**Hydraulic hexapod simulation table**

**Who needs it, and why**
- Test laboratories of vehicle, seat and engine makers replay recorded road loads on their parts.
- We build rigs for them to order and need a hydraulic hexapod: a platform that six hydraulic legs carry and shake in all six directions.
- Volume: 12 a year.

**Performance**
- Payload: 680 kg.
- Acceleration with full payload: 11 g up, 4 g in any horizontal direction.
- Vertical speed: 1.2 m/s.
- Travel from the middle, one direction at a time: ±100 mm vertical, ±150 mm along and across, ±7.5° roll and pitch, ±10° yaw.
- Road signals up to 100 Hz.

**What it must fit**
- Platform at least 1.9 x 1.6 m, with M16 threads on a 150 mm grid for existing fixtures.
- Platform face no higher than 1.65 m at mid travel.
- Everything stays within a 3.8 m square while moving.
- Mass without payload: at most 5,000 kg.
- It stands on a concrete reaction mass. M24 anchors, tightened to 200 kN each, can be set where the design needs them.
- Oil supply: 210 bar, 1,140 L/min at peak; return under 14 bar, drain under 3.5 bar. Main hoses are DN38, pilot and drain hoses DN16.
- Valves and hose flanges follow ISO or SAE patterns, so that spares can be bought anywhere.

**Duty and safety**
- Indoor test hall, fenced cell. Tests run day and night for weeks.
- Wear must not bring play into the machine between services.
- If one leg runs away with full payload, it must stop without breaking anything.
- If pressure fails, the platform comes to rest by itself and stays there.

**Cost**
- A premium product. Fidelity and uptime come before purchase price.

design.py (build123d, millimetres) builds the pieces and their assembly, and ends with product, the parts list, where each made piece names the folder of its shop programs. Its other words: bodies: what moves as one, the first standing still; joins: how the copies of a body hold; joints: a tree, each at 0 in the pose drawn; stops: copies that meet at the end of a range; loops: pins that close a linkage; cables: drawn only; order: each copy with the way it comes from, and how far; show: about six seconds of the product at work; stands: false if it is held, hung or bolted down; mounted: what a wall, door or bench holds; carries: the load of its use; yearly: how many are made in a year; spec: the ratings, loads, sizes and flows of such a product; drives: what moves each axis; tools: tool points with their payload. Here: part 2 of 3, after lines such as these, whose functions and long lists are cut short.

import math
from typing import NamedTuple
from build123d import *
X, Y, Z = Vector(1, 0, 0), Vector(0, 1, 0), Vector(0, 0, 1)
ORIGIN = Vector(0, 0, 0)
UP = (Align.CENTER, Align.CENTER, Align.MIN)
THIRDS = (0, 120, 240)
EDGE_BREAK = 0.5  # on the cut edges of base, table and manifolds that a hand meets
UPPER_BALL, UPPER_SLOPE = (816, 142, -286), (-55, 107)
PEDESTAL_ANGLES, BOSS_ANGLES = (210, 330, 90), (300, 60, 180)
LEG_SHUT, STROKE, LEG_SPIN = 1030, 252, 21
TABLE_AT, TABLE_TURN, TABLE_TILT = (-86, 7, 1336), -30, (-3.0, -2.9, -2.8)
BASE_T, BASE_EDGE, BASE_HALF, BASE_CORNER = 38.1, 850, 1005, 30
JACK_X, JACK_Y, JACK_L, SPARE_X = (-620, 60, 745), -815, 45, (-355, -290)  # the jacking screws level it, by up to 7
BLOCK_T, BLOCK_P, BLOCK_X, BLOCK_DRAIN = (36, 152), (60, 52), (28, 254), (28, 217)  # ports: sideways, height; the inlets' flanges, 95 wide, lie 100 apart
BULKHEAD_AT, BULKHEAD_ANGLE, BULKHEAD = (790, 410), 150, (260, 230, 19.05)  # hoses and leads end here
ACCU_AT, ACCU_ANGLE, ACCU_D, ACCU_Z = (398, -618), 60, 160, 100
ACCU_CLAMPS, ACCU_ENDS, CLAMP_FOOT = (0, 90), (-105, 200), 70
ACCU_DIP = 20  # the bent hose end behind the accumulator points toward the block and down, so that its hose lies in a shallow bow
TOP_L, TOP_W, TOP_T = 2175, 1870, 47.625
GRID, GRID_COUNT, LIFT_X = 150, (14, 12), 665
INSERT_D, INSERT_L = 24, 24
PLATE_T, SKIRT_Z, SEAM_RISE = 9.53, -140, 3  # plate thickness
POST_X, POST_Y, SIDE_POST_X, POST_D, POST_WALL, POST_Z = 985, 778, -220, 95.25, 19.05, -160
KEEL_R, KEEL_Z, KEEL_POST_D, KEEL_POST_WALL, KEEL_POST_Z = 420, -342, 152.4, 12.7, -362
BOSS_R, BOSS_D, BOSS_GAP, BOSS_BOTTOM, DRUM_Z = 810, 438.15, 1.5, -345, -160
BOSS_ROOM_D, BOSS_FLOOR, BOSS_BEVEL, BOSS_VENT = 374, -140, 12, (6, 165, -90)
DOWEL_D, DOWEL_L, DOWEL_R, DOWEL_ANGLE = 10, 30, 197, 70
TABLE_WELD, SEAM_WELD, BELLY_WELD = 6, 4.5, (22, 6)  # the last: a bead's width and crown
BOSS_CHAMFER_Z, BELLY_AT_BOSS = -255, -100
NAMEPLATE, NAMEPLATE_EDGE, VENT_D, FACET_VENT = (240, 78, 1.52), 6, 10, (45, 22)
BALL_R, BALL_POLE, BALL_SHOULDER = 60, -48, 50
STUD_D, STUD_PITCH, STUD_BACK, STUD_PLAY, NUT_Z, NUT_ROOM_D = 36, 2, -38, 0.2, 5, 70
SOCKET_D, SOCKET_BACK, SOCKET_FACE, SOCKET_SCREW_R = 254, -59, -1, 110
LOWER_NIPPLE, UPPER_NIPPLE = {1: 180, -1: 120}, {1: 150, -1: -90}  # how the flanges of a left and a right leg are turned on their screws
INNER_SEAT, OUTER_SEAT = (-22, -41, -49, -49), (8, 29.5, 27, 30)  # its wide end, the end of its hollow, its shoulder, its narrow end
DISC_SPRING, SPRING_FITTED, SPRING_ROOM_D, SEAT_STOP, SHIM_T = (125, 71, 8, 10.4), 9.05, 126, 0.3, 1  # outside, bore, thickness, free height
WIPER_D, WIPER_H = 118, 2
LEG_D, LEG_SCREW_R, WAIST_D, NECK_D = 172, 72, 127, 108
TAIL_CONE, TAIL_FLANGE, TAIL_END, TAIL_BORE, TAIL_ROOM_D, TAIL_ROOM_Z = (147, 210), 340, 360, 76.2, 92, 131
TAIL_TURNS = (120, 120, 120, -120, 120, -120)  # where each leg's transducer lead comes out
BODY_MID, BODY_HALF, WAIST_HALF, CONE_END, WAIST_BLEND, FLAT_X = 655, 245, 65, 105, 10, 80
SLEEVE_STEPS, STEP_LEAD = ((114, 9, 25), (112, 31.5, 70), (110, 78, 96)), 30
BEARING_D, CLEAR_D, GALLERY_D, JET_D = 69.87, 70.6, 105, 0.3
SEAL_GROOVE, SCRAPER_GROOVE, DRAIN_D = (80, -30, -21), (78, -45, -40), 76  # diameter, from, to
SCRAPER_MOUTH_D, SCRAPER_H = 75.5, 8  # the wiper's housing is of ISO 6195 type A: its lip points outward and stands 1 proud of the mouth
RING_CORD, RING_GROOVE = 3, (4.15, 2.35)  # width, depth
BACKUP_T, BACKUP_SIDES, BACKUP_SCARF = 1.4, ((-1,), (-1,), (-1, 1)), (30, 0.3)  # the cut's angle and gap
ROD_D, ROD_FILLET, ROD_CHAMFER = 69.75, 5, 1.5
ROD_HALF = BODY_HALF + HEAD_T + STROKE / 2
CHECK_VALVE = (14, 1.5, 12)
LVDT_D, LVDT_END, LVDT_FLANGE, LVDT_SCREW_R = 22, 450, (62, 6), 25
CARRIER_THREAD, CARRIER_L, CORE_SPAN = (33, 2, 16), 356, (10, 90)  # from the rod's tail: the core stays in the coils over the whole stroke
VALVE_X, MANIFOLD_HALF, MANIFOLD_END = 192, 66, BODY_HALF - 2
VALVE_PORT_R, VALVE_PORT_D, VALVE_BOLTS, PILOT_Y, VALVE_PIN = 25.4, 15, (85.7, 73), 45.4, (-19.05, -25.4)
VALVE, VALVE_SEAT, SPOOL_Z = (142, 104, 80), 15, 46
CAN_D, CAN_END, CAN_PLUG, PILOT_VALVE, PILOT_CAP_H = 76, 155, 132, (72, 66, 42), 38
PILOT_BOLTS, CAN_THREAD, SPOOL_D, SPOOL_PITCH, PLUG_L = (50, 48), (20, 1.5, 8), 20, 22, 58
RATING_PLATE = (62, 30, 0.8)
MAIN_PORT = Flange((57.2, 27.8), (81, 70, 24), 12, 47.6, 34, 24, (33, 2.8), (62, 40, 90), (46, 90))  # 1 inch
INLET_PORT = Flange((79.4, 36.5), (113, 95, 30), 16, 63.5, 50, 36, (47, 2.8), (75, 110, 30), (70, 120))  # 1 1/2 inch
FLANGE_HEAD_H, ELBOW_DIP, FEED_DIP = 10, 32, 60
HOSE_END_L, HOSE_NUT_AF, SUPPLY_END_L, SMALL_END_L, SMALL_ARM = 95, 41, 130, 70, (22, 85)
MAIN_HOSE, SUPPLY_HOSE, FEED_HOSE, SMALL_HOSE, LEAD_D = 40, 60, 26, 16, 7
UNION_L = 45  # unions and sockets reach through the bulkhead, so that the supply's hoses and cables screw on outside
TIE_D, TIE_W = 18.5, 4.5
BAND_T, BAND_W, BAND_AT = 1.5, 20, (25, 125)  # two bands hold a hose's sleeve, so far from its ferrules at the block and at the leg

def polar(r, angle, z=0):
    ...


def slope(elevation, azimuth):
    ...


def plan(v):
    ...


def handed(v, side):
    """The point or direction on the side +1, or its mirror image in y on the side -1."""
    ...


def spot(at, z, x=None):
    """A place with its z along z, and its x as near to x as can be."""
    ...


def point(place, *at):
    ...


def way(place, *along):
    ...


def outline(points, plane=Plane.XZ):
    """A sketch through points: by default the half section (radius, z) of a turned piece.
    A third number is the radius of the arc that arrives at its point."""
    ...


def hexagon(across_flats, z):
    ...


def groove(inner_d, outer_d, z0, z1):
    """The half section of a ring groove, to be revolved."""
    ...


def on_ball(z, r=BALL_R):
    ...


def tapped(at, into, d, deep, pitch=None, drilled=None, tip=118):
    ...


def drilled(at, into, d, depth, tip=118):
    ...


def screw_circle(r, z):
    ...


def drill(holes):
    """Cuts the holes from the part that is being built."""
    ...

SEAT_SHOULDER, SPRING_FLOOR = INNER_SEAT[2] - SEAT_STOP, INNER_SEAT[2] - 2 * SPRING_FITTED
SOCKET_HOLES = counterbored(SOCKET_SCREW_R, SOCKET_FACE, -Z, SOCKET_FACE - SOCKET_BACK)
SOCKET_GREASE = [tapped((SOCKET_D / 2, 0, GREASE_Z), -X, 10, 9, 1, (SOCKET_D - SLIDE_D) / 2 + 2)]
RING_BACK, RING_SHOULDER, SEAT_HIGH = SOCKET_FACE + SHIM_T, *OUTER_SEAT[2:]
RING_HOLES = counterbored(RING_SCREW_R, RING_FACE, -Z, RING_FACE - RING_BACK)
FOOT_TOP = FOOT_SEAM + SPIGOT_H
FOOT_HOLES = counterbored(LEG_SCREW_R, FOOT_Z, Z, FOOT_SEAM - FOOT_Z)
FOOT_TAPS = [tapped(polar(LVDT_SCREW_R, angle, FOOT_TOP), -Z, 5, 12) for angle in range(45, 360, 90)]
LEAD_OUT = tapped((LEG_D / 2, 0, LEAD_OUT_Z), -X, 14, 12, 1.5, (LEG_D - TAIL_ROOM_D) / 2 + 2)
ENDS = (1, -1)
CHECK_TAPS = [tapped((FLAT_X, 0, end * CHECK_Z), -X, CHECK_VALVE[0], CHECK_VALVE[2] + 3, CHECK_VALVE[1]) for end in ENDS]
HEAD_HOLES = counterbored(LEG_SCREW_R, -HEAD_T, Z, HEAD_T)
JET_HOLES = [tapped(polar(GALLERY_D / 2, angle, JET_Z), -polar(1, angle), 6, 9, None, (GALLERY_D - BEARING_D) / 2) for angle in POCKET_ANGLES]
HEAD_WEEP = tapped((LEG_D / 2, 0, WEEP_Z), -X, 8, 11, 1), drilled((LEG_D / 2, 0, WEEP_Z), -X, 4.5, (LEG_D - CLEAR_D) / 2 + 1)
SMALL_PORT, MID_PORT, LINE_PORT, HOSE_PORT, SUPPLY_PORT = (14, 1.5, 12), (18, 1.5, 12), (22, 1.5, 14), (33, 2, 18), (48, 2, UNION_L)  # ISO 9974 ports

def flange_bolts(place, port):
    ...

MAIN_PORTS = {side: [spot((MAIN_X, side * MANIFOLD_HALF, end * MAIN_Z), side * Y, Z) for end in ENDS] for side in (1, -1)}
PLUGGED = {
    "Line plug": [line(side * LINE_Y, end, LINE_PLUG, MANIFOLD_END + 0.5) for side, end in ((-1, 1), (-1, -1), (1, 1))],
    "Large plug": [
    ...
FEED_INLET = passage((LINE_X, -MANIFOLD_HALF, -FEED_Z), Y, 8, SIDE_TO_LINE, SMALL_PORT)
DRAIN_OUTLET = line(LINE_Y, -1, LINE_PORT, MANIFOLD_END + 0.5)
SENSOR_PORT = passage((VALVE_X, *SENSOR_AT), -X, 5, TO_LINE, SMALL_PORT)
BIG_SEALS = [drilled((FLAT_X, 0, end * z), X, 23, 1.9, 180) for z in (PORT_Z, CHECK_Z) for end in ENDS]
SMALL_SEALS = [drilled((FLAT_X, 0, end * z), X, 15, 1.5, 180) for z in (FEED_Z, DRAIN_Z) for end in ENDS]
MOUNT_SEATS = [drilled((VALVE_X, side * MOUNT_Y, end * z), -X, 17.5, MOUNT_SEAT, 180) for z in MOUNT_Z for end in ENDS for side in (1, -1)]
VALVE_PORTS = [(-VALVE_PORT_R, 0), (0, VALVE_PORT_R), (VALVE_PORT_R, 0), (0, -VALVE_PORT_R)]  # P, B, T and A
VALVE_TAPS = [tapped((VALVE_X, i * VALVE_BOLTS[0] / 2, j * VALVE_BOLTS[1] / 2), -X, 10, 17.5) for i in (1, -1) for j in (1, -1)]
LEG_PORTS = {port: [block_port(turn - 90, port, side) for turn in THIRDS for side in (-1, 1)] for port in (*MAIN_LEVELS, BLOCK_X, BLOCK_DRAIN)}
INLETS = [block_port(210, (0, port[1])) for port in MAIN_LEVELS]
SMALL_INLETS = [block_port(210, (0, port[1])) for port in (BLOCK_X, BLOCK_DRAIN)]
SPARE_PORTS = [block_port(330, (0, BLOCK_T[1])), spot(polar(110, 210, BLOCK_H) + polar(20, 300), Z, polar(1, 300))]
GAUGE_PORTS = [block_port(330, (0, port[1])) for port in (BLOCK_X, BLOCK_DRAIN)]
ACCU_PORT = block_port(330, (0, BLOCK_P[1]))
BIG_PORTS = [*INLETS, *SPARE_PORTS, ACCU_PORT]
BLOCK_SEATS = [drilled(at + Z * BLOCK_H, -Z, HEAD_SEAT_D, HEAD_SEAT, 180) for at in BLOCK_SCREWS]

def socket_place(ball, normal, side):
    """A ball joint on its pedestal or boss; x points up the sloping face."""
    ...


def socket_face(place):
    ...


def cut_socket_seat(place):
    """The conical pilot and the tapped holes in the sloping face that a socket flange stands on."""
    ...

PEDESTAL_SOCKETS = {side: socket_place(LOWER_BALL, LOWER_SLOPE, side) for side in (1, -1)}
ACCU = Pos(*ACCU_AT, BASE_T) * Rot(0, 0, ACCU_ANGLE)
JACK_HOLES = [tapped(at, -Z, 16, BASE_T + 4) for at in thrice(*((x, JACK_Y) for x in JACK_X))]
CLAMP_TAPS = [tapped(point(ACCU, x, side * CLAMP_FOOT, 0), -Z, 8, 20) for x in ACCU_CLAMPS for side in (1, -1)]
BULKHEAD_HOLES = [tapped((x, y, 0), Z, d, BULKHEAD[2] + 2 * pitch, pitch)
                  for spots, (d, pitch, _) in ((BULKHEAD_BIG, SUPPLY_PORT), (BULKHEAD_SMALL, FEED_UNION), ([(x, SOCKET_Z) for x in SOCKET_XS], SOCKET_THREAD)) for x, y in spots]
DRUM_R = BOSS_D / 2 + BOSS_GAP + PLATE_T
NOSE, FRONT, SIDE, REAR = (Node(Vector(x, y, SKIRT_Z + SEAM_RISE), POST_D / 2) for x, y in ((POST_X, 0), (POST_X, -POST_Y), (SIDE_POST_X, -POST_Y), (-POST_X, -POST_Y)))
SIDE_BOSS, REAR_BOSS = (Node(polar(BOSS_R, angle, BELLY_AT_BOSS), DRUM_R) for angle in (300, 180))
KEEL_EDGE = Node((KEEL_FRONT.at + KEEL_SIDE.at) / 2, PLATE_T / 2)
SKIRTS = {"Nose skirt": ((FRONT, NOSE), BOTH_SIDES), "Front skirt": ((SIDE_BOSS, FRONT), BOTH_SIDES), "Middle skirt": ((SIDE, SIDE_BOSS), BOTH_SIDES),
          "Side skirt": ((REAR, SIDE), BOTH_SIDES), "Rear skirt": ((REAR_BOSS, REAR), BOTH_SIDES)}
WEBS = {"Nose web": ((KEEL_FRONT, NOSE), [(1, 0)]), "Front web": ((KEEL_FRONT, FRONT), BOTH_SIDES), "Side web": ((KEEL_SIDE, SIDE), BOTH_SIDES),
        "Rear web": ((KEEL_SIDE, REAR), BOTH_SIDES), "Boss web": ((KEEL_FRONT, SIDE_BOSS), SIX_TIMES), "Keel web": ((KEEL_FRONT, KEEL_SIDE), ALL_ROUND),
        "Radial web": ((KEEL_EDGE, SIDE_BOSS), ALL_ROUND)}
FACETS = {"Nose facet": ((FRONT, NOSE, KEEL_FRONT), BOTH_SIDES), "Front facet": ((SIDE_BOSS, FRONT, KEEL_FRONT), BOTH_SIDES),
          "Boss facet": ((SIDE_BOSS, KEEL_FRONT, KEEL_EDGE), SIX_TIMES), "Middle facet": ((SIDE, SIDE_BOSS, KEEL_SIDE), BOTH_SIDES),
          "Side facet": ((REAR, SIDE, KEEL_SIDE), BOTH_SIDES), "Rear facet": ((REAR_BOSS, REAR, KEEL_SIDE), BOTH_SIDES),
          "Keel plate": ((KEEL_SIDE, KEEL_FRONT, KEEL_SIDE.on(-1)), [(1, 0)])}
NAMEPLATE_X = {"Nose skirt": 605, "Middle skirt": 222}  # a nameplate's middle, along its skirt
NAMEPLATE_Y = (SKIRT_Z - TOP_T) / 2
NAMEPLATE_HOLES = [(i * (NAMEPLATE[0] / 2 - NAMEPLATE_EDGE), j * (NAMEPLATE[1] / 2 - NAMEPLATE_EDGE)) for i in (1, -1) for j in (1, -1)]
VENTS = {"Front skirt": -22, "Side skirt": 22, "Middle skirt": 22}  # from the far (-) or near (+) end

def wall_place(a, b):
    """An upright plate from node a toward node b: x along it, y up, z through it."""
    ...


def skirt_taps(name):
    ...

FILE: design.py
def make_skirt(name):
    a, b = SKIRTS[name][0]
    near, far = a.r, plan(b.at - a.at).length - b.r
    with BuildPart() as part:
        with BuildSketch():
            with Locations((near, SKIRT_Z)):
                Rectangle(far - near, -TOP_T - SKIRT_Z, align=Align.MIN)
            if name in VENTS:
                with Locations(((near if VENTS[name] > 0 else far) + VENTS[name], -TOP_T - 1.6 * VENT_D)):
                    Circle(VENT_D / 2, mode=Mode.SUBTRACT)
        extrude(amount=PLATE_T)
        chamfer(part.edges().filter_by(Axis.X).group_by(Axis.Y)[0], EDGE_BREAK)
        drill(skirt_taps(name))
    return part.part


def make_web(name):
    a, b = WEBS[name][0]
    span = plan(b.at - a.at).length
    near, far = a.r, span - b.r

    def belly(x):
        return a.at.Z + (b.at.Z - a.at.Z) * x / span - SEAM_RISE

    with BuildPart() as part:
        with BuildSketch():
            Polygon((near, -TOP_T), (near, belly(near)), (far, belly(far)), (far, -TOP_T), align=None)
            for share in (0.3, 0.7):
                x = near + share * (far - near)
                with Locations((x, (belly(x) - TOP_T) / 2)):
                    Circle(round((-belly(x) - TOP_T) / 25) * 5, mode=Mode.SUBTRACT)
        extrude(amount=PLATE_T)
    return part.part


def facet_plane(nodes):
    """The outer face of a belly plate, with z inward and x up its slope."""
    a, b, c = (node.at for node in nodes)
    normal = (b - a).cross(c - a).normalized()
    return Plane(spot(a, normal, Z if normal.Z < 0.9999 else X))


def make_facet(name):
    """A triangle of the belly, cut back so that it drops in between its webs, skirt and posts."""
    nodes = FACETS[name][0]
    plane = facet_plane(nodes)
    normal, lean = plane.z_dir, plane.x_dir.Z / plane.z_dir.Z
    walls = []
    for a, b in zip(nodes, (*nodes[1:], nodes[0])):
        inward = Z.cross(plan(b.at - a.at)).normalized()
        walls.append((inward, inward.dot(a.at) + PLATE_T / 2 + max(0, -PLATE_T * inward.dot(normal))))
    corners = []
    for (m, p), (n, q) in zip(walls, (*walls[1:], walls[0])):
        corner = (m.cross(Z) * -q + n.cross(Z) * p) / m.cross(n).Z
        corner += Z * (plane.origin - corner).dot(normal) / normal.Z
        corners.append(tuple(plane.to_local_coords(corner))[:2])
    with BuildPart() as part:
        with BuildSketch():
            Polygon(*corners, align=None)
            for node in nodes:
                r = (BOSS_D / 2 if name == "Boss facet" and node.r == DRUM_R else node.r) + 0.6
                if node is not KEEL_EDGE:
                    with Locations(plane.to_local_coords(node.at) + X * PLATE_T * lean / 2):
                        Ellipse(r / normal.Z + PLATE_T * lean / 2, r, mode=Mode.SUBTRACT) if lean > 0.01 else Circle(r, mode=Mode.SUBTRACT)
            if name == "Boss facet":
                with Locations(plane.to_local_coords(KEEL_EDGE.at + sum(((node.at - KEEL_EDGE.at).normalized() * far for node, far in zip(nodes, FACET_VENT)), ORIGIN))):
                    Circle(VENT_D / 2, mode=Mode.SUBTRACT)
        extrude(amount=PLATE_T)
    return part.part


def facet_place(nodes, side, turn):
    plane = facet_plane(nodes)
    origin = plane.origin if side > 0 else plane.origin + plane.z_dir * PLATE_T
    return Rot(0, 0, turn) * spot(handed(origin, side), handed(plane.z_dir, side) * side, handed(plane.x_dir, side))


BELLY_WELDS = {f"{name} weld": name for name in WEBS}


def seam_place(nodes, side, turn):
    """The middle of the belly's seam under a web, with z along it and y up, and the seam's length."""
    a, b = nodes
    along = (b.at - a.at).normalized()
    start, end = (node.at + along * sense * (max(node.r, BELLY_WELD[0] / 2) + 3) / plan(along).length for node, sense in ((a, 1), (b, -1)))
    return Rot(0, 0, turn) * spot(handed((start + end) / 2, side), handed(along, side) * side, handed(Z.cross(along), side)), (end - start).length


def facet_rise(name, hand):
    """How steeply the flattest facet on one hand of a web's seams rises from it."""
    rises = []
    for how in WEBS[name][1]:
        back, ends = seam_place(WEBS[name][0], *how)[0].inverse(), [node.on(*how).at for node in WEBS[name][0]]
        for nodes, hows in FACETS.values():
            for corners in ([node.on(*copy).at for node in nodes] for copy in hows):
                across = [point(back, corner) for corner in corners]
                on_seam = [corner for corner, p in zip(corners, across) if math.hypot(p.X, p.Y) < 0.1]
                if len(on_seam) == 2 and any((corner - end).length < 0.1 for corner in on_seam for end in ends):
                    rises += [p.Y / abs(p.X) for p in across if p.X * hand > 0.1]
    return min(rises)


def make_belly_weld(name):
    """The bead over a web's edge, which joins it to the facets on both sides."""
    (width, crown), (place, length) = BELLY_WELD, seam_place(WEBS[name][0], 1, 0)
    edge = -SEAM_RISE * way(place, Y).Z
    right, left = ([(hand * width / 2, rise * width / 2), (hand * PLATE_T / 2, rise * PLATE_T / 2), (hand * PLATE_T / 2, edge)] for hand in (1, -1) for rise in [facet_rise(name, hand)])
    with BuildPart() as part:
        with BuildSketch():
            with BuildLine():
                Polyline(*right, *left[::-1])
                ThreePointArc(left[0], (0, -crown), right[0])
            make_face()
        extrude(amount=length / 2, both=True)
        if name == "Keel web":  # it runs over the end of a radial web
            add(place.inverse() * wall_place(*WEBS["Radial web"][0]) * make_web("Radial web"), mode=Mode.SUBTRACT)
    return part.part


# The payload face: M16 on a 150 grid
INSERT_HOLES = [tapped(((i - (GRID_COUNT[0] - 1) / 2) * GRID, (j - (GRID_COUNT[1] - 1) / 2) * GRID, 0), -Z, INSERT_D, INSERT_L + 3, 1.5, tip=140)
                for i in range(GRID_COUNT[0]) for j in range(GRID_COUNT[1])]
LIFT_HOLES = [tapped((end * LIFT_X, side * TOP_W / 2, -TOP_T / 2), -side * Y, 16, 32) for end in ENDS for side in (1, -1)]
BOSSES = [Rot(0, 0, angle) * Pos(BOSS_R, 0, 0) for angle in BOSS_ANGLES]
BOSS_DOWELS = [drilled(polar(DOWEL_R, 180 + side * DOWEL_ANGLE, -TOP_T), -Z, DOWEL_D, DOWEL_L / 2 + 3) for side in (1, -1)]
DOWELS = [point(boss, hole.at) for boss in BOSSES for hole in BOSS_DOWELS]
TOP_DOWELS = [drilled(at, Z, DOWEL_D, DOWEL_L / 2 + 1) for at in DOWELS]


def top_outline():
    with BuildSketch() as sketch:
        Rectangle(TOP_L, TOP_W)
        chamfer(sketch.vertices(), EDGE_BREAK)
    return sketch.sketch


def make_top_plate():
    with BuildPart() as part:
        extrude(top_outline(), -TOP_T)
        chamfer(part.edges().filter_by(Plane.XY), EDGE_BREAK)
        drill(INSERT_HOLES + LIFT_HOLES + TOP_DOWELS)
    return part.part


RIM_NODES = [NOSE, FRONT, SIDE_BOSS, SIDE, REAR, REAR_BOSS, *(node.on(-1) for node in (REAR, SIDE, SIDE_BOSS, FRONT))]


def make_table_weld():
    """The fillet under the top plate, all round skirts, posts and drums, and the seams that run down from it."""
    corners = [tuple(node.at)[:2] for node in RIM_NODES[::-1]]
    with BuildPart() as part:
        for drop in (0, TABLE_WELD):
            with BuildSketch(Plane.XY.offset(-TOP_T - drop)):
                Polygon(*corners, align=None)
                offset(amount=PLATE_T / 2 + TABLE_WELD - drop + 0.5, kind=Kind.INTERSECTION)
        loft(ruled=True)
        for before, node, after in zip([RIM_NODES[-1], *RIM_NODES], RIM_NODES, [*RIM_NODES[1:], NOSE]):
            with Locations(plan(node.at) - Z * (TOP_T + TABLE_WELD)):
                Cone(node.r + 0.5, node.r + TABLE_WELD + 0.5, TABLE_WELD, align=UP)
            for other, side in ((before, -1), (after, 1)):
                along = plan(other.at - node.at).normalized()
                with Locations(plan(node.at) + along * node.r + Z.cross(along) * side * (PLATE_T / 2 - 1) + Z * SKIRT_Z):
                    Cylinder(SEAM_WELD, -TOP_T - SKIRT_Z - 1, align=UP)
        with BuildSketch(Plane.XY.offset(DRUM_Z)):
            Polygon(*corners, align=None)
            offset(amount=PLATE_T / 2, kind=Kind.INTERSECTION)
            for node in RIM_NODES:
                with Locations(plan(node.at)):
                    Circle(node.r)
        extrude(amount=-DRUM_Z, mode=Mode.SUBTRACT)
        Box(TOP_L, TOP_W, -2 * DRUM_Z, mode=Mode.INTERSECT)
    return part.part


def make_post(d, wall, bottom, holes=()):
    with BuildPart() as part:
        with BuildSketch(Plane.XY.offset(bottom)):
            Circle(d / 2)
            Circle(d / 2 - wall, mode=Mode.SUBTRACT)
        extrude(amount=-TOP_T - bottom)
        drill(holes)
    return part.part


def make_rim_post():
    return make_post(POST_D, POST_WALL, POST_Z)


def make_keel_post():
    return make_post(KEEL_POST_D, KEEL_POST_WALL, KEEL_POST_Z)


def boss_vent(r, wall, turn=0):
    """Lets the air out of boss and drum, into the belly."""
    d, angle, z = BOSS_VENT
    return [drilled(polar(r, angle + turn, z), -polar(1, angle + turn), d, wall + 1)]


DRUM_VENT, CUP_VENT = boss_vent(DRUM_R, PLATE_T, 180), boss_vent(BOSS_D / 2, (BOSS_D - BOSS_ROOM_D) / 2)


def make_boss_drum():
    with BuildPart() as part:
        add(make_post(2 * DRUM_R, PLATE_T, DRUM_Z, DRUM_VENT))
        chamfer(part.faces().sort_by(Axis.Z)[0].outer_wire().edges(), EDGE_BREAK)
    return part.part


def make_drum_weld():
    """The fillet between the drum's mouth and the boss; its root fills the gap between them."""
    with BuildPart() as part:
        revolve(outline([(BOSS_D / 2, DRUM_Z + BOSS_GAP), (BOSS_D / 2 + BOSS_GAP, DRUM_Z + BOSS_GAP), (BOSS_D / 2 + BOSS_GAP, DRUM_Z),
                         (BOSS_D / 2 + BOSS_GAP + TABLE_WELD, DRUM_Z), (BOSS_D / 2, DRUM_Z - TABLE_WELD)]))
    return part.part


BOSS_SOCKETS = {side: Pos(-BOSS_R, 0, 0) * socket_place(UPPER_BALL, UPPER_SLOPE, side) for side in (1, -1)}
BOSS_CHAMFER = Plane((BOSS_D / 2, 0, BOSS_CHAMFER_Z), Y, slope(-45, 0))


def make_joint_boss():
    with BuildPart() as part:
        revolve(outline([(0, BOSS_BOTTOM), (BOSS_D / 2, BOSS_BOTTOM), (BOSS_D / 2, -TOP_T - BOSS_BEVEL), (BOSS_D / 2 - BOSS_BEVEL, -TOP_T),
                         (BOSS_ROOM_D / 2, -TOP_T), (BOSS_ROOM_D / 2, BOSS_FLOOR), (0, BOSS_FLOOR)]))
        split(bisect_by=BOSS_CHAMFER, keep=Keep.BOTTOM)
        for place in BOSS_SOCKETS.values():
            split(bisect_by=socket_face(place), keep=Keep.BOTTOM)
            cut_socket_seat(place)
        drill(BOSS_DOWELS + CUP_VENT)
    return part.part


def make_nameplate():
    with BuildPart() as part:
        with BuildSketch():
            RectangleRounded(*NAMEPLATE[:2], 2)
            with Locations(*NAMEPLATE_HOLES):
                Circle(2.25, mode=Mode.SUBTRACT)
        extrude(amount=NAMEPLATE[2])
    return part.part


# ---------------------------------------------------------------- bought parts
# Class 12.9, set with thread-locking compound; the M12 are drawn to 35 kN
CAP_SCREWS = {"Jacking screw": (16, JACK_L), "Inlet screw": (16, 50), "Block screw": (12, 280), "Ring screw": (12, 40), "Flange screw": (12, 65), "Foot screw": (12, 30),
              "Tail screw": (12, 90), "Head screw": (12, 55), "Manifold screw": (10, 65), "Port screw": (12, 40), "Blank screw": (12, 40),
              "Valve screw": (10, 80), "Pilot screw": (8, 55), "LVDT screw": (5, 16)}
O_RINGS = {f"{name} O-ring": (step[0] - 5, RING_CORD) for name, step in zip(("Outer", "Middle", "Inner"), SLEEVE_STEPS)}
BACKUP_RINGS = {name.replace("O-ring", "back-up ring"): step[0] for name, step in zip(O_RINGS, SLEEVE_STEPS)}
FACE_SEALS = {"Inlet seal": INLET_PORT.ring, "Flange seal": MAIN_PORT.ring, "Port seal": (18, 2.3), "Feed seal": (11, 1.8)}  # bore, side of the square section


def make_screw(d, length):
    """ISO 4762."""
    head, key = {5: (8.5, 4), 8: (13, 6), 10: (16, 8), 12: (18, 10), 16: (24, 14)}[d]
    with BuildPart() as part:
        revolve(outline([(0, -length), (d / 2, -length), (d / 2, 0), (head / 2, 0), (head / 2, 0.9 * d), (head / 2 - 0.1 * d, d), (0, d)]))
        extrude(hexagon(key, 0.45 * d), d, mode=Mode.SUBTRACT)
    return part.part


def make_clamp_screw():
    """ISO 4017 M8 x 20: a spanner reaches it from the side, under the band."""
    with BuildPart() as part:
        Cylinder(4, 20, align=(Align.CENTER, Align.CENTER, Align.MAX))
        extrude(hexagon(13, 0), 5.3)
    return part.part


def make_nameplate_screw():
    """ISO 7380 M4 x 8."""
    with BuildPart() as part:
        revolve(outline([(0, -8), (1.55, -8), (2, -7.5), (2, 0), (3.8, 0), (3.8, 0.33), (1.55, 2.2, -4), (0, 2.2)]))
        extrude(hexagon(2.5, 0.9), 2, mode=Mode.SUBTRACT)
    return part.part


def make_o_ring(bore, cord):
    with BuildPart() as part:
        Torus((bore + cord) / 2, cord / 2)
    return part.part


def make_backup_ring(d):
    """It fills its groove's depth, out to the barrel's seat, and opens at its scarf cut to be sprung over the sleeve."""
    (angle, gap), depth = BACKUP_SCARF, RING_GROOVE[1]
    with BuildPart() as part:
        revolve(groove(d - 2 * depth, d, -BACKUP_T / 2, BACKUP_T / 2))
        with Locations((0, (d - depth) / 2, 0)):
            Box(4 * depth, 2 * depth, gap, rotation=(0, angle, 0), mode=Mode.SUBTRACT)
    return part.part


def make_face_seal(bore, side):
    with BuildPart() as part:
        revolve(groove(bore, bore + 2 * side, -side / 2, side / 2))
    return part.part


def make_plug(d, pitch, length, head):
    height, key = {10: (3, 5), 14: (3, 6), 20: (4, 10), 22: (4, 10)}[d]
    with BuildPart() as part:
        revolve(outline([(0, -length), (d / 2, -length), (d / 2, 0), (head / 2, 0), (head / 2, height), (0, height)]))
        extrude(hexagon(key, -3), 8, mode=Mode.SUBTRACT)
    return part.part


def make_weep_plug():
    """DIN 906 M8 x 1."""
    with BuildPart() as part:
        Cylinder(4, 8, align=(Align.CENTER, Align.CENTER, Align.MAX))
        extrude(hexagon(4, -4), 5, mode=Mode.SUBTRACT)
    return part.part


def make_check_valve():
    """A screw-in valve with four holes, through which the oil comes in. Its disc is left out"""
    d, _, length = CHECK_VALVE
    with BuildPart() as part:
        revolve(outline([(3, -length), (d / 2, -length), (d / 2, 0), (0, 0), (0, -5), (5.5, -5), (5.5, -9), (3, -9)]))
        drill([drilled(polar(3.75, angle), -Z, 3, 6, 180) for angle in range(0, 360, 90)])
    return part.part


def make_stud(length):
    """From its outer end, which has a hexagon socket."""
    r = STUD_D / 2
    with BuildPart() as part:
        revolve(outline([(0, 0), (r - 1.5, 0), (r, 1.5), (r, length - 1.5), (r - 1.5, length), (0, length)]))
        extrude(hexagon(14, 0), 10, mode=Mode.SUBTRACT)
    return part.part


def make_dowel():
    with BuildPart() as part:
        Cylinder(DOWEL_D / 2, DOWEL_L, align=UP)
        chamfer(part.edges().filter_by(GeomType.CIRCLE), 0.8)
    return part.part


def make_jet():
    with BuildPart() as part:
        revolve(groove(JET_D, 6, -6, 0))
        extrude(hexagon(3, -2.5), 3, mode=Mode.SUBTRACT)
    return part.part


def make_insert():
    with BuildPart() as part:
        revolve(groove(16, INSERT_D, -INSERT_L, 0))
    return part.part


def make_grease_nipple():
    with BuildPart() as part:
        revolve(outline([(1, -6), (5, -6), (5, 0), (2.4, 4), (2.4, 7), (3.25, 9), (2, 12), (1, 12)]))
        extrude(hexagon(11, 0), 4)
    return part.part


def make_disc_spring():
    """As fitted. It stands on the flat at its rim, and rises to the flat at its bore."""
    (d, bore, thick, _), flat = DISC_SPRING, 1
    with BuildPart() as part:
        revolve(outline([(d / 2, 0), (d / 2, thick), (bore / 2 + flat, SPRING_FITTED), (bore / 2, SPRING_FITTED), (bore / 2, SPRING_FITTED - thick), (d / 2 - flat, 0)]))
    return part.part


def make_ball_wiper():
    with BuildPart() as part:
        lip = BALL_R - 0.1
        revolve(outline([(WIPER_D / 2, SEAT_HIGH), (WIPER_D / 2, SEAT_HIGH + WIPER_H), on_ball(SEAT_HIGH + WIPER_H, lip), (on_ball(SEAT_HIGH)[0] + 1, SEAT_HIGH)]))
    return part.part


def make_rod_seal():
    """A lip ring that fills its groove and presses on the rod, open toward the oil."""
    r, (root, z0, z1) = ROD_D / 2, SEAL_GROOVE
    with BuildPart() as part:
        revolve(outline([(r + 0.4, z0), (root / 2, z0), (root / 2 + 0.3, z1), (root / 2 - 1.5, z1), ((r + root / 2) / 2, (z0 + z1) / 2), (r + 1, z1 - 1), (r - 0.4, z1 - 1)]))
    return part.part

def make_rod_scraper():
    """Its heel snaps into the groove, and its lip reaches out through the head's mouth and scrapes the rod."""
    r, (root, z0, z1) = ROD_D / 2, SCRAPER_GROOVE
    tip, neck = z1 - SCRAPER_H, SCRAPER_MOUTH_D / 2 - 0.2
    with BuildPart() as part:
        revolve(outline([(r + 0.8, z1), (root / 2 + 0.1, z1), (root / 2 + 0.1, z0), (neck, z0), (r + 0.7, tip), (r - 0.4, tip), (r + 0.8, z0)]))
    return part.part


NUT_SPAN = (4, 40)  # above its washer


def make_jackbolt_nut():
    with BuildPart() as part:
        revolve(groove(STUD_D + 1, 68, 0, NUT_SPAN[0]))
        revolve(groove(STUD_D, 66, *NUT_SPAN))
        with BuildSketch(Plane.XY.offset(NUT_SPAN[1])):
            with PolarLocations(26, 8):
                RegularPolygon(4, 6, major_radius=False)
        extrude(amount=7)
    return part.part


LVDT_NECK = FOOT_TOP + LVDT_FLANGE[1]


def make_lvdt():
    with BuildPart() as part:
        revolve(outline([(0, FOOT_TOP), (LVDT_FLANGE[0] / 2, FOOT_TOP), (LVDT_FLANGE[0] / 2, LVDT_NECK), (LVDT_D / 2, LVDT_NECK), (LVDT_D / 2, LVDT_END), (0, LVDT_END)]))
        drill([drilled((0, 0, LVDT_END), -Z, 7, LVDT_END - LVDT_NECK - 14, 180), *(drilled(hole.at, Z, 5.5, LVDT_FLANGE[1] + 1) for hole in FOOT_TAPS)])
    return part.part


def make_lvdt_core():
    """The core hangs on its extension from the shut end of a tube, which screws into the rod's tail."""
    (d, _, thread), (tip, root), end = CARRIER_THREAD, CORE_SPAN, CARRIER_L - 6
    with BuildPart() as part:
        extrude(hexagon(41, -4), 4)
        Hole(12.5)
        revolve(outline([(12.5, 0), (d / 2, 0), (d / 2, thread), (15, thread), (15, CARRIER_L), (0, CARRIER_L), (0, tip), (3, tip), (3, root), (2, root), (2, end), (12.5, end)]))
    return part.part


PILOT_TAPS = [tapped((i * PILOT_BOLTS[0] / 2, j * PILOT_BOLTS[1] / 2, VALVE[2]), -Z, 8, 15) for i in (1, -1) for j in (1, -1)]
SPOOL_END = VALVE[0] / 2 - CAN_THREAD[2]


def make_valve_body():
    """Main stage of the servo valve. It stands on z = 0; along its spool lie the galleries T, A, P, B and T."""
    length, width, height = VALVE
    with BuildPart() as part:
        Box(*VALVE, align=UP)
        fillet(part.edges().filter_by(Axis.Z), 4)
        with Locations((-length / 2, 0, SPOOL_Z)):
            Cylinder(28, 22, rotation=(0, -90, 0), align=UP)
        for k in range(-2, 3):
            with Locations((k * SPOOL_PITCH, 0, SPOOL_Z)):
                Cylinder(18 if abs(k) == 2 else 13, 10, rotation=(0, 90, 0), mode=Mode.SUBTRACT)
        with Locations((0, 0, SPOOL_Z + 20)):
            Cylinder(5, 4 * SPOOL_PITCH, rotation=(0, 90, 0), mode=Mode.SUBTRACT)
        ways = [(Vector(z, -y, 8), Vector(k * SPOOL_PITCH, -y / 4, SPOOL_Z - 5)) for (y, z), k in zip(VALVE_PORTS, (0, 1, -2, -1))]
        drill([drilled((length / 2, 0, SPOOL_Z), -X, SPOOL_D, length / 2 + SPOOL_END, 180), *PILOT_TAPS, *(drilled(plan(port), Z, VALVE_PORT_D, port.Z + 3) for port, _ in ways),
               *(drilled(port, (gallery - port).normalized(), 9, (gallery - port).length, 180) for port, gallery in ways)])
        with Locations((0, 0, height)):
            with GridLocations(VALVE_BOLTS[1], VALVE_BOLTS[0], 2, 2):
                CounterBoreHole(5.5, 8.75, VALVE_SEAT)
        with Locations((VALVE_PIN[1], -VALVE_PIN[0], 0)):
            Cylinder(3.2, 10)
        with BuildSketch(Plane.XZ.offset(width / 2)):
            with Locations((0, height / 2 + 5)):
                RectangleRounded(*RATING_PLATE[:2], 4)
        extrude(amount=RATING_PLATE[2])
        with Locations(*((side * (RATING_PLATE[0] / 2 - 4), -width / 2, height / 2 + 5) for side in (1, -1))):
            Cylinder(2, 4, rotation=(90, 0, 0))
    return part.part


def make_valve_spool():
    """At null: its two middle lands cover A and B."""
    with BuildPart() as part:
        Cylinder(6, 2 * SPOOL_END, rotation=(0, 90, 0))
        with Locations(*((side * x, 0, 0) for x in (SPOOL_PITCH, SPOOL_END - 7) for side in (1, -1))):
            Cylinder(SPOOL_D / 2, 10.4, rotation=(0, 90, 0))
    return part.part


CAN_SOCKET = Vector(CAN_D / 2 + 2, 0, CAN_PLUG - VALVE[0] / 2)


def make_valve_can():
    """The can of the main spool's transducer, along z from the valve's end face; its socket looks along x."""
    length, (d, _, stub) = CAN_END - VALVE[0] / 2, CAN_THREAD
    with BuildPart() as part:
        revolve(outline([(0, -stub), (d / 2, -stub), (d / 2, 0), (CAN_D / 2, 0), (CAN_D / 2, 20), (CAN_D / 2 - 1, 21), (CAN_D / 2, 22), (CAN_D / 2, length - 2), (CAN_D / 2 - 2, length), (0, length)]))
        with Locations(CAN_SOCKET - X * 6):
            Box(12, 32, 32)
        drill([drilled(CAN_SOCKET, -X, 14, 12, 180), *(drilled((0, side * CAN_D / 2, 32), -side * Y, 7, 3, 180) for side in (1, -1))])
    return part.part


PILOT_SOCKET = Vector(-PILOT_VALVE[0] / 2 - 10, 0, PILOT_VALVE[2] + 16)


def make_pilot_valve():
    """Body with its spool's end caps, and the cap over the torque motor."""
    length, width, height = PILOT_VALVE
    with BuildPart() as part:
        Box(*PILOT_VALVE, align=UP)
        chamfer(part.edges().filter_by(Axis.Z), 4)
        with Locations((0, 0, height / 2)):
            Cylinder(17, width + 6, rotation=(90, 0, 0))
        with BuildSketch(Plane.XY.offset(height)):
            Circle(26)
            RectangleRounded(length - 4, 32, 5)
        extrude(amount=PILOT_CAP_H)
        fillet(part.edges().group_by(Axis.Z)[-1], 3)
        with Locations(PILOT_SOCKET):
            Cylinder(13, 14, rotation=(0, 90, 0), align=UP)
        drill([drilled(PILOT_SOCKET, X, 14, 12, 180), drilled((0, width / 2 + 3, height / 2), -Y, 9, 3, 180),
               *(drilled((x, -width / 2 - 3, height / 2 + z), Y, 6, 2, 180) for x, z, _ in (polar(10, angle) for angle in range(45, 360, 90))),
               *(drilled(plan(hole.at), Z, 8.6, height + 1, 180) for hole in PILOT_TAPS)])
    return part.part


SENSOR_L = 42


def make_pressure_sensor():
    with BuildPart() as part:
        revolve(outline([(0, -SMALL_PORT[2]), (7, -SMALL_PORT[2]), (7, 0), (11, 0), (11, SENSOR_L), (0, SENSOR_L)]))
        extrude(hexagon(24, 0), SENSOR_L - 8)
        drill([drilled((0, 0, SENSOR_L), -Z, 14, 12, 180)])
    return part.part


def make_cable_plug():
    """A round plug with coupling nut, back shell and cable clamp."""
    with BuildPart() as part:
        revolve(outline([(LEAD_D / 2 + 0.1, -9), (7, -9), (7, 0), (12.5, 0), (12.5, 13), (10, 14), (10, 20), (11.5, 21), (11.5, 32), (8.5, 35), (8.5, PLUG_L - 10), (6, PLUG_L - 10), (6, PLUG_L), (LEAD_D / 2 + 0.1, PLUG_L)]))
        with BuildSketch(Plane.XY.offset(PLUG_L - 16)):
            RectangleRounded(26, 11, 3)
            Circle(LEAD_D / 2 + 0.1, mode=Mode.SUBTRACT)
        extrude(amount=8)
    return part.part


def make_leg_socket():
    with BuildPart() as part:
        revolve(outline([(0, 15 - UNION_L), (10, 15 - UNION_L), (10, -UNION_L), (12.5, -UNION_L), (12.5, 0), (17, 0), (17, 18), (14, 20), (14, 40), (9, 40), (9, 25), (0, 25)]))
    return part.part


def make_flange(port, kind):
    """A blanking flange with its plugged gauge point, a tapped one for an adapter, or the clamp that holds a hose end's head."""
    length, width, height = port.size
    with BuildPart() as part:
        with BuildSketch() as face:
            ear = port.bolts[1] / 2 + port.screw - 1
            Polygon(*((i * x, j * y) for i, j in ((1, 1), (-1, 1), (-1, -1), (1, -1)) for x, y in [(length / 2, ear), (width / 7, width / 2)][::i * j]), align=None)
            fillet(face.vertices(), port.screw - 3)
            with GridLocations(*port.bolts, 2, 2):
                Circle(port.screw / 2 + 0.5, mode=Mode.SUBTRACT)
        extrude(amount=height)
        if kind != "clamp":
            revolve(face_groove(port), mode=Mode.SUBTRACT)
        if kind == "tapped":
            Hole(HOSE_PORT[0] / 2)
        elif kind == "blank":
            with Locations((0, 0, height)):
                Cylinder(9, 3, align=UP)
            extrude(hexagon(6, height - 2), 6, mode=Mode.SUBTRACT)
        else:
            drill([drilled(ORIGIN, Z, port.head_d + 0.5, FLANGE_HEAD_H, 180), drilled(ORIGIN, Z, port.tube_d + 1, height + 1)])
    return part.part


FACE_GROOVE = 2.3


def face_groove(port):
    bore, side = port.ring
    return groove(bore - 3, bore + 2 * side, -1, FACE_GROOVE)


def elbow_end(port, beyond=0):
    """Where the hose leaves a bent hose end, which turns from z toward x."""
    straight, radius, angle = port.bend
    heading = slope(90 - angle, 0)
    return spot(Vector(radius, 0, straight) + slope(angle, 180) * radius + heading * beyond, heading, Y)


def make_hose_elbow(port, adapter=()):
    """A bent hose end with a flange head, or with a swivel nut on an adapter of this thread."""
    straight, radius, angle = port.bend
    ferrule_d, length = port.ferrule
    with BuildPart() as part:
        if adapter:
            add(make_hose_end(adapter, HOSE_NUT_AF, port.tube_d, HOSE_END_L, port.bore))
            split(bisect_by=Plane.XY.offset(straight), keep=Keep.BOTTOM)
        else:
            revolve(outline([(port.bore / 2, 0), (port.head_d / 2, 0), (port.head_d / 2, FLANGE_HEAD_H), (port.tube_d / 2, FLANGE_HEAD_H), (port.tube_d / 2, straight), (port.bore / 2, straight)]))
            revolve(face_groove(port), mode=Mode.SUBTRACT)
        with BuildSketch(Plane.XY.offset(straight)):
            Circle(port.tube_d / 2)
            Circle(port.bore / 2, mode=Mode.SUBTRACT)
        revolve(axis=Axis((radius, 0, straight), Y), revolution_arc=angle)
        end = elbow_end(port)
        sleeve = [(port.bore / 2, 0), (port.tube_d / 2, 0), (port.tube_d / 2, length / 4), (ferrule_d / 2, length / 4 + 4), (ferrule_d / 2, length), (port.bore / 2, length)]
        revolve(outline(sleeve, Plane(end * Plane.XZ.location)), Axis(end.position, way(end, Z)))
    return part.part


def make_hose_end(port, hexagon_af, ferrule_d, length, bore):
    """A straight port adapter with the swivel nut and the crimped ferrule of its hose."""
    d, _, thread = port
    with BuildPart() as part:
        revolve(outline([(0, -thread), (d / 2, -thread), (d / 2, 0.45 * length), (ferrule_d / 2, 0.48 * length), (ferrule_d / 2, length), (0, length)]))
        extrude(hexagon(hexagon_af, 0), 0.12 * length)
        extrude(hexagon(hexagon_af, 0.19 * length), 0.2 * length)
        Hole(bore / 2)
    return part.part


def make_small_elbow(port, stalk=0):
    rise, arm, (d, _, thread) = SMALL_ARM[0] + stalk, SMALL_ARM[1], port
    with BuildPart() as part:
        revolve(outline([(0, -thread), (d / 2, -thread), (d / 2, 0), (7, 7), (7, rise - 8), (0, rise - 8)]))
        extrude(hexagon(24, 0), 7 + stalk)
        with Locations((0, 0, rise)):
            Box(19, 17, 19)
        with BuildSketch(Plane.YZ.offset(20)):
            with Locations((0, rise)):
                RegularPolygon(9.5, 6, major_radius=False)
        extrude(amount=16)
        revolve(outline([(0, rise), (0, rise + 7), (arm - 38, rise + 7), (arm - 36, rise + 10), (arm, rise + 10), (arm, rise)]), Axis((0, 0, rise), X))
        drill([drilled((0, 0, -thread), Z, 7, rise + thread), drilled((arm, 0, rise), -X, 8, arm + 2)])
    return part.part


def make_accumulator():
    """Along z, from the gas valve's cap to the oil port."""
    (front, back), r = ACCU_ENDS, ACCU_D / 2
    with BuildPart() as part:
        shoulder = math.sqrt(r * r - 24 * 24)
        revolve(outline([(0, front - 45), (11, front - 45), (15, front - 40), (15, front - 14), (24, front - 12), (24, front), (r, front + shoulder, -r), (r, back - shoulder),
                         (24, back, -r), (24, back + 25), (0, back + 25)]))
        wall = r - 8
        revolve(outline([(0, front + shoulder - wall), (wall, front + shoulder, -wall), (wall, back - shoulder), (0, back - shoulder + wall, -wall)]), mode=Mode.SUBTRACT)
        drill([drilled((0, 0, back + 25), -Z, HOSE_PORT[0], 22, 180), drilled((0, 0, back + 25), -Z, 20, 40)])
    return part.part


def make_accumulator_clamp():
    """A strip cradle with two feet, and a band with a draw bolt on top; the vessel lies along x."""
    r, t, width = ACCU_D / 2, 3, 30
    with BuildPart() as part:
        with BuildSketch(Plane.YZ):
            half = [(r + 8, ACCU_Z + 15), (r + 8, 0), (CLAMP_FOOT - 16, 0), (CLAMP_FOOT - 30, ACCU_Z - r - t), (0, ACCU_Z - r - t), (0, ACCU_Z - r),
                    (CLAMP_FOOT - 29, ACCU_Z - r), (CLAMP_FOOT - 15, t), (r + 5, t), (r + 5, ACCU_Z - 5), (r, ACCU_Z - 5), (r, ACCU_Z + 15)]
            Polygon(*half[::-1], align=None)
            with Locations((24, ACCU_Z + r + 8)):
                Rectangle(8, 30)
            mirror(about=Plane.YZ)
            with Locations((0, ACCU_Z)):
                Circle(r + t)
                Circle(r, mode=Mode.SUBTRACT)
        extrude(amount=width / 2, both=True)
        with Locations((0, 0, ACCU_Z + r + 14)):
            Cylinder(4, 96, rotation=(90, 0, 0))
        with BuildSketch(Plane.XZ.offset(28)):
            with Locations((0, ACCU_Z + r + 14)):
                RegularPolygon(6.5, 6, major_radius=False)
        extrude(amount=9)
        drill([drilled((0, side * CLAMP_FOOT, t), -Z, 9, t + 1) for side in (1, -1)])
    return part.part


# ---------------------------------------------------------------- where everything stands
def table_place(at, roll=0, pitch=0, yaw=0):
    return Pos(at) * Rot(0, 0, TABLE_TURN + yaw) * Rot(0, pitch, 0) * Rot(roll, 0, 0)


LEGS = range(6)
HAND = [1, -1] * 3  # the side of each leg that looks inward and takes the hoses
TABLE = table_place(Vector(TABLE_AT), *TABLE_TILT)
PEDESTALS = [Rot(0, 0, angle) for angle in PEDESTAL_ANGLES]
LOWER = [PEDESTALS[(k + 1) // 2 % 3] * PEDESTAL_SOCKETS[HAND[k]] * Rot(0, 0, LOWER_NIPPLE[HAND[k]]) for k in LEGS]
ON_TABLE = [BOSSES[k // 2] * BOSS_SOCKETS[-HAND[k]] * Rot(0, 0, UPPER_NIPPLE[HAND[k]]) for k in LEGS]
UPPER = [TABLE * place for place in ON_TABLE]
JOINTS = LOWER + UPPER


def leg_lengths(table):
    return [((table * top).position - foot.position).length for foot, top in zip(LOWER, ON_TABLE)]


OUT = [length - LEG_SHUT for length in leg_lengths(TABLE)]
LEG = [spot(LOWER[k].position, UPPER[k].position - LOWER[k].position, -Z) * Rot(0, 0, -LEG_SPIN * HAND[k]) for k in LEGS]
FLIP = Rot(180, 0, 0)
TAILS = [leg * Rot(0, 0, turn) for leg, turn in zip(LEG, TAIL_TURNS)]
MIDDLE = [leg * Pos(0, 0, BODY_MID) for leg in LEG]
HEADS = [middle * turn * Pos(0, 0, -BODY_HALF) for middle in MIDDLE for turn in (Location(), FLIP)]
PISTONS = [MIDDLE[k] * Pos(0, 0, OUT[k] - STROKE / 2) for k in LEGS]
TOP_STUDS = [LEG[k] * Pos(0, 0, LEG_SHUT + OUT[k]) * FLIP for k in LEGS]
VALVES = [middle * spot((VALVE_X, 0, 0), X, Z) for middle in MIDDLE]
CANS = [valve * spot((VALVE[0] / 2, 0, SPOOL_Z), X, Z) for valve in VALVES]
PILOTS = [valve * Pos(0, 0, VALVE[2]) for valve in VALVES]
SENSORS = [middle * SENSOR_PORT[0].seat() for middle in MIDDLE]
LEG_PLUGS = [[CANS[k] * spot(CAN_SOCKET, X), PILOTS[k] * spot(PILOT_SOCKET, -X), SENSORS[k] * Pos(0, 0, SENSOR_L), TAILS[k] * LEAD_OUT.seat(0, Z)] for k in LEGS]
HOSE_CLAMPS = [MIDDLE[k] * port for k in LEGS for port in MAIN_PORTS[HAND[k]]]
BLANKS = [MIDDLE[k] * port for k in LEGS for port in MAIN_PORTS[-HAND[k]]]
HOSE_ELBOWS = [MIDDLE[k] * spot(port.position, HAND[k] * Y, slope(-ELBOW_DIP, 0)) for k in LEGS for port in MAIN_PORTS[HAND[k]]]
FERRULES = [elbow * elbow_end(MAIN_PORT, MAIN_PORT.ferrule[1]) for elbow in HOSE_ELBOWS]
FEED_ELBOWS = [middle * FEED_INLET[0].seat(0, slope(-FEED_DIP, 0)) for middle in MIDDLE]
DRAIN_ENDS = [middle * DRAIN_OUTLET[0].seat() for middle in MIDDLE]
BLOCK = Pos(0, 0, BASE_T)
INLET_ELBOWS = [BLOCK * place * Rot(0, 0, 180) for place in INLETS]
PANEL = Rot(0, 0, BULKHEAD_ANGLE) * spot((*BULKHEAD_AT, BASE_T), X, Y)
PANEL_PORTS = [PANEL * hole.seat() for hole in BULKHEAD_HOLES]
VESSEL = ACCU * spot((0, 0, ACCU_Z), X)
ACCU_HOSE_END = BLOCK * ACCU_PORT * Pos(0, 0, INLET_PORT.size[2])
ACCU_ELBOW = ACCU * spot((ACCU_ENDS[1] + 25, 0, ACCU_Z), X, slope(-ACCU_DIP, 90))
NAMEPLATES = [TABLE * wall_place(*(node.on(side) for node in SKIRTS[name][0])) * Pos(x, NAMEPLATE_Y, 0) * (Pos(0, 0, PLATE_T) if side > 0 else FLIP)
              for name, x in NAMEPLATE_X.items() for side in (1, -1)]


def each(places, spots):
    return [place * at for place in places for at in spots]


def sunk(holes):
    return [hole.seat(hole.depth) for hole in holes if hole.tip == 180]


def port_screws(places, port):
    return each(places, [Pos(at + Z * port.size[2]) for at in flange_bolts(Location(), port)])


RING_SUNK = Pos(0, 0, FACE_GROOVE / 2)
PLACES = {
    "Base plate": [Location()], "Base tip": [Location()], "Base weld": [Location(), Pos(0, 0, BASE_T) * Rot(0, 180, 0)],
    "Pedestal": PEDESTALS, "Pedestal weld": PEDESTALS, "Bulkhead": [PANEL],
    "Jacking screw": [hole.seat(BASE_T - JACK_L) for hole in JACK_HOLES],
    "Distribution block": [BLOCK], "Block screw": each([BLOCK], sunk(BLOCK_SEATS)),
    "Hose end": [*each([BLOCK], LEG_PORTS[BLOCK_T] + LEG_PORTS[BLOCK_P]), ACCU_HOSE_END], "Accumulator elbow": [ACCU_ELBOW],
    "Block elbow": each([BLOCK], LEG_PORTS[BLOCK_X] + LEG_PORTS[BLOCK_DRAIN]),
    "Inlet clamp": each([BLOCK], INLETS), "Inlet elbow": INLET_ELBOWS, "Spare flange": each([BLOCK], SPARE_PORTS), "Tapped flange": [BLOCK * ACCU_PORT],
    "Inlet seal": each(each([BLOCK], BIG_PORTS), [RING_SUNK]), "Inlet screw": port_screws(each([BLOCK], BIG_PORTS), INLET_PORT),
    "Gauge plug": each([BLOCK], GAUGE_PORTS), "Small inlet end": each([BLOCK], SMALL_INLETS), "Feed union": PANEL_PORTS[2:4],
    "Supply hose end": PANEL_PORTS[:2], "Leg socket": PANEL_PORTS[4:],
    "Accumulator": [VESSEL], "Accumulator clamp": [ACCU * Pos(x, 0, 0) for x in ACCU_CLAMPS], "Clamp screw": [hole.seat(-3) for hole in CLAMP_TAPS],
    # ball joints: the six lower ones, then the six upper ones
    "Socket flange": JOINTS, "Retaining ring": JOINTS, "Inner seat": JOINTS, "Outer seat": JOINTS, "Ball wiper": JOINTS,
    "Disc spring": each(JOINTS, [Pos(0, 0, SPRING_FLOOR), Pos(0, 0, INNER_SEAT[2]) * FLIP]),
    "Shim": each(JOINTS, [Pos(0, 0, SOCKET_FACE)]), "Ball": LEG + TOP_STUDS, "Jackbolt nut": each(LEG + TOP_STUDS, [Pos(0, 0, NUT_Z) * FLIP]),
    "Ring screw": each(JOINTS, sunk(RING_HOLES)), "Flange screw": each(JOINTS, sunk(SOCKET_HOLES)),
    "Grease nipple": each(JOINTS, [hole.seat() for hole in SOCKET_GREASE]),
    # cylinders
    "Foot": TAILS, "Foot screw": each(LEG, sunk(FOOT_HOLES)), "Foot stud": each(LEG, [Pos(0, 0, STUD_BACK)]), "Tail housing": TAILS,
    "LVDT": TAILS, "LVDT screw": each(TAILS, [hole.seat(-LVDT_FLANGE[1]) for hole in FOOT_TAPS]),
    "Tail screw": each(LEG, [spot(at, -Z) for at in screw_circle(LEG_SCREW_R, TAIL_FLANGE)]),
    "Barrel": MIDDLE, "Check valve": each(MIDDLE, [hole.seat(0.5) for hole in CHECK_TAPS]),
    "Bearing head": HEADS, **{name: each(HEADS, [Pos(0, 0, step[1])]) for name, step in zip(O_RINGS, SLEEVE_STEPS)},
    **{name: each(HEADS, [Pos(0, 0, step[1] + side * (RING_GROOVE[0] + BACKUP_T) / 2) for side in sides]) for name, step, sides in zip(BACKUP_RINGS, SLEEVE_STEPS, BACKUP_SIDES)},
    "Jet": each(HEADS, [hole.seat(0.5) for hole in JET_HOLES]), "Weep plug": each(HEADS, [HEAD_WEEP[0].seat(0.5)]), "Rod seal": HEADS, "Rod scraper": HEADS,
    "Head screw": each(HEADS[1::2], sunk(HEAD_HOLES)),
    "Leg manifold": MIDDLE, "Manifold screw": each(MIDDLE, sunk(MOUNT_SEATS)),
    "Port seal": each(MIDDLE, [hole.seat(hole.depth / 2) for hole in BIG_SEALS]), "Feed seal": each(MIDDLE, [hole.seat(hole.depth / 2) for hole in SMALL_SEALS]),
    **{name: each(MIDDLE, [holes[0].seat() for holes in passages]) for name, passages in PLUGGED.items()},
    "Blanking flange": BLANKS, "Hose clamp": HOSE_CLAMPS, "Hose elbow": HOSE_ELBOWS,
    "Flange seal": each(each(MIDDLE, MAIN_PORTS[1] + MAIN_PORTS[-1]), [RING_SUNK]), "Port screw": port_screws(HOSE_CLAMPS, MAIN_PORT), "Blank screw": port_screws(BLANKS, MAIN_PORT),
    "Feed elbow": FEED_ELBOWS, "Drain hose end": DRAIN_ENDS,
    "Valve body": VALVES, "Valve spool": each(VALVES, [Pos(0, 0, SPOOL_Z)]), "Valve can": CANS, "Pilot valve": PILOTS,
    "Valve screw": each(MIDDLE, [hole.seat(VALVE_SEAT - VALVE[2]) for hole in VALVE_TAPS]), "Pilot screw": each(VALVES, [hole.seat(-PILOT_VALVE[2]) for hole in PILOT_TAPS]), "Pressure sensor": SENSORS,
    "Cable plug": [plug for plugs in LEG_PLUGS for plug in plugs],
    # rods
    "Piston rod": PISTONS, "LVDT core": each(PISTONS, [Pos(0, 0, -ROD_HALF)]), "Ball stud": each(TOP_STUDS, [Pos(0, 0, STUD_BACK)]),
    "Rod collar": [stud * Pos(0, 0, BALL_SHOULDER) * Rot(0, 0, 60 * hand) for stud, hand in zip(TOP_STUDS, HAND)],
    # table
    "Top plate": [TABLE], "Table weld": [TABLE], "Dowel": each([TABLE], [Pos(at - Z * DOWEL_L / 2) for at in DOWELS]),
    "Thread insert": each([TABLE], [Pos(hole.at) for hole in INSERT_HOLES]),
    "Rim post": [TABLE * Pos(plan(node.at)) for node in (NOSE, *(post.on(side) for post in (FRONT, SIDE, REAR) for side in (1, -1)))],
    "Keel post": [TABLE * Pos(polar(KEEL_R, turn)) for turn in THIRDS],
    "Boss drum": each([TABLE], [boss * Rot(0, 0, 180) for boss in BOSSES]), "Joint boss": each([TABLE], BOSSES), "Drum weld": each([TABLE], BOSSES),
    **{name: [TABLE * wall_place(*(node.on(*copy) for node in nodes)) for copy in copies] for name, (nodes, copies) in (SKIRTS | WEBS).items()},
    **{name: [TABLE * facet_place(nodes, *copy) for copy in copies] for name, (nodes, copies) in FACETS.items()},
    **{bead: [TABLE * seam_place(WEBS[web][0], *copy)[0] for copy in WEBS[web][1]] for bead, web in BELLY_WELDS.items()},
    "Nameplate": NAMEPLATES, "Nameplate screw": each(NAMEPLATES, [Pos(x, y, NAMEPLATE[2]) for x, y in NAMEPLATE_HOLES]),
}


def placed(name, piece):
    return [place * piece for place in PLACES[name]]


# ---------------------------------------------------------------- hoses and leads
FLOOR_Z = BASE_T + 1.5 * LEAD_D


def route(*stations):
    """The way of a hose or lead. A station is (body, point, direction), or a bare point that lies fast over the base."""
    points = [s if isinstance(s, Vector) else s[1] for s in stations]

    def bend_at(k):
        heading = (points[k] - points[k - 1]).normalized() + (points[k + 1] - points[k]).normalized()
        return "base", points[k], (plan(heading) if points[k].Z < FLOOR_Z + 2 * LEAD_D else heading).normalized()
    return [bend_at(k) if isinstance(s, Vector) else s for k, s in enumerate(stations)]


def in_lane(stations, n):
    """The way of the nth of four leads that are tied together."""
    lane = polar(0.72 * LEAD_D, 45 + 90 * n)
    return [(body, at + (side := heading.cross(Z).normalized()) * lane.X + side.cross(heading) * lane.Y, heading) for body, at, heading in stations]


def leaves(body, place, length=0, sense=1):
    return body, point(place, 0, 0, length), way(place, Z) * sense


def enters(body, place, length=0):
    return leaves(body, place, length, -1)


def arm_end(elbow):
    return elbow * spot((SMALL_ARM[1], 0, SMALL_ARM[0]), X)


def beside(k, *points):
    """Points of the front pair of legs, turned to the pair that leg k belongs to."""
    return [Vector(p).rotate(Axis.Z, THIRDS[k // 2]) for p in points]


def loop_station(body, k, x, y, z, elevation, azimuth):
    return body, *beside(k, (x, y, z), slope(elevation, azimuth))


def band(start, end, t):
    """A band round the hose, at the share t of its way from one station to the next."""
    (body, a, leaving), (_, b, arriving) = start, end
    reach = (b - a).length
    at, heading = (curve := Bezier(a, a + leaving * reach / 3, b - arriving * reach / 3, b)) @ t, curve % t
    return MAIN_HOSE + 2 * BAND_T, [(body, at + heading * side * BAND_W / 2, heading) for side in (-1, 1)]


def coil(x, y, r, start, steps):
    """A bundle's spare length, laid in a ring on the base: x, y and lift, at each sixth of a turn."""
    return [tuple(Vector(x, y, TIE_D * min(step / 5, 1)) + polar(r, start - 60 * step)) for step in range(steps + 1)]


# Between their ferrules the return hoses are 1040 long and the pressure hoses 1000, with bends of R150 or more. With the legs on any of their stops they need at most 1020 and 978
RETURN_LOOP = (((-55, -810, 255, 39, -95), (-125, -875, 485, 60, 134)), ((-25, -810, 162, 43, -77), (50, -860, 356, 59, 38)), ((-80, -640, 78, 12, -85), (-80, -810, 276, 86, 221)),
               ((-20, -730, 122, 30, -81), (50, -825, 320, 66, 25)), ((-10, -830, 155, 40, -114), (-120, -855, 420, 58, 109)), ((90, -750, 110, 21, -97), (110, -890, 405, 68, 55)))

PRESSURE_LOOP = (((-110, -800, 175, 36, -118), (-205, -850, 365, 62, 136)), ((25, -815, 132, 39, -49), (140, -835, 274, 45, 34)), ((-80, -790, 128, 47, -128), (-155, -805, 276, 57, 136)),
                 ((25, -780, 118, 41, -56), (125, -810, 266, 51, 32)), ((-45, -795, 90, 23, -133), (-190, -845, 295, 60, 129)), ((125, -835, 114, 34, -36), (215, -860, 272, 72, 53)))
# Loops for the left and the right leg of a pair, which reach on any of the stops too, with bends of R60
FEED_LOOP = ([(-270, -235, 255), (-435, -480, 220), (-540, -795, 225)], [(265, -225, 310), (410, -380, 295), (535, -600, 245)])
DRAIN_LOOP = ([(-240, -270, 205), (-380, -470, 160), (-550, -650, 255)], [(260, -225, 250), (445, -375, 210), (580, -555, 225)])
LEAD_SWAG, LEAD_TIES = spot((20, 0, 200), (-1, 0, 0.1)), (spot((-235, -40, 140), (-1, -0.3, 0.4)), spot((-205, 75, 195), (-1, 0.4, 0.5)))  # about the valve
# The leads lie loose on the base, and draw their slack from there as the legs lean
LEFT_DROP = [(-310, -700, 200), (-295, -480, FLOOR_Z)]
LEAD_DROP = (LEFT_DROP, [(190, -795, 170), (115, -730, FLOOR_Z)], LEFT_DROP, [(245, -790, 170), (235, -650, FLOOR_Z)], LEFT_DROP, [(245, -830, 165), (205, -690, FLOOR_Z)])
FOOT_SWAG, FRONT_SWAG = [(-610, -490, 225), (-480, -440, 95)], [(700, -905, 270), (490, -850, 190), (290, -790, 195)]
FOOT_JOINS = (4, 2, 3, 5, 3, 4)  # the station at which the lead from each foot joins its bundle
FLOOR_WAYS = [[(-380, -375), (-580, -260)], [(-20, -720), (-200, -570), *coil(-400, -500, 70, -90, 7), (-470, -335, TIE_D), (-530, -190)],
              [(450, -70), (235, 130), (80, 330), (-250, 130)], [(310, 400), (180, 620), (-20, 440), (-285, 160)], [(-250, 330), (-325, 175)], [(-600, 90)]]

# The transducer's lead lies in a half turn of slack, so that it can be plugged before the foot is closed: radius, angle, height, heading
LVDT_LEAD = ((LVDT_D / 2 + 1, 180, LVDT_NECK + 2, 180), (38, 150, LVDT_NECK + 1, 75), (39, 90, LVDT_NECK, 0), (36, 35, LVDT_NECK + 1, -65))

HOSES, HOSE_BANDS, LEADS, TIES = [], [], [], []
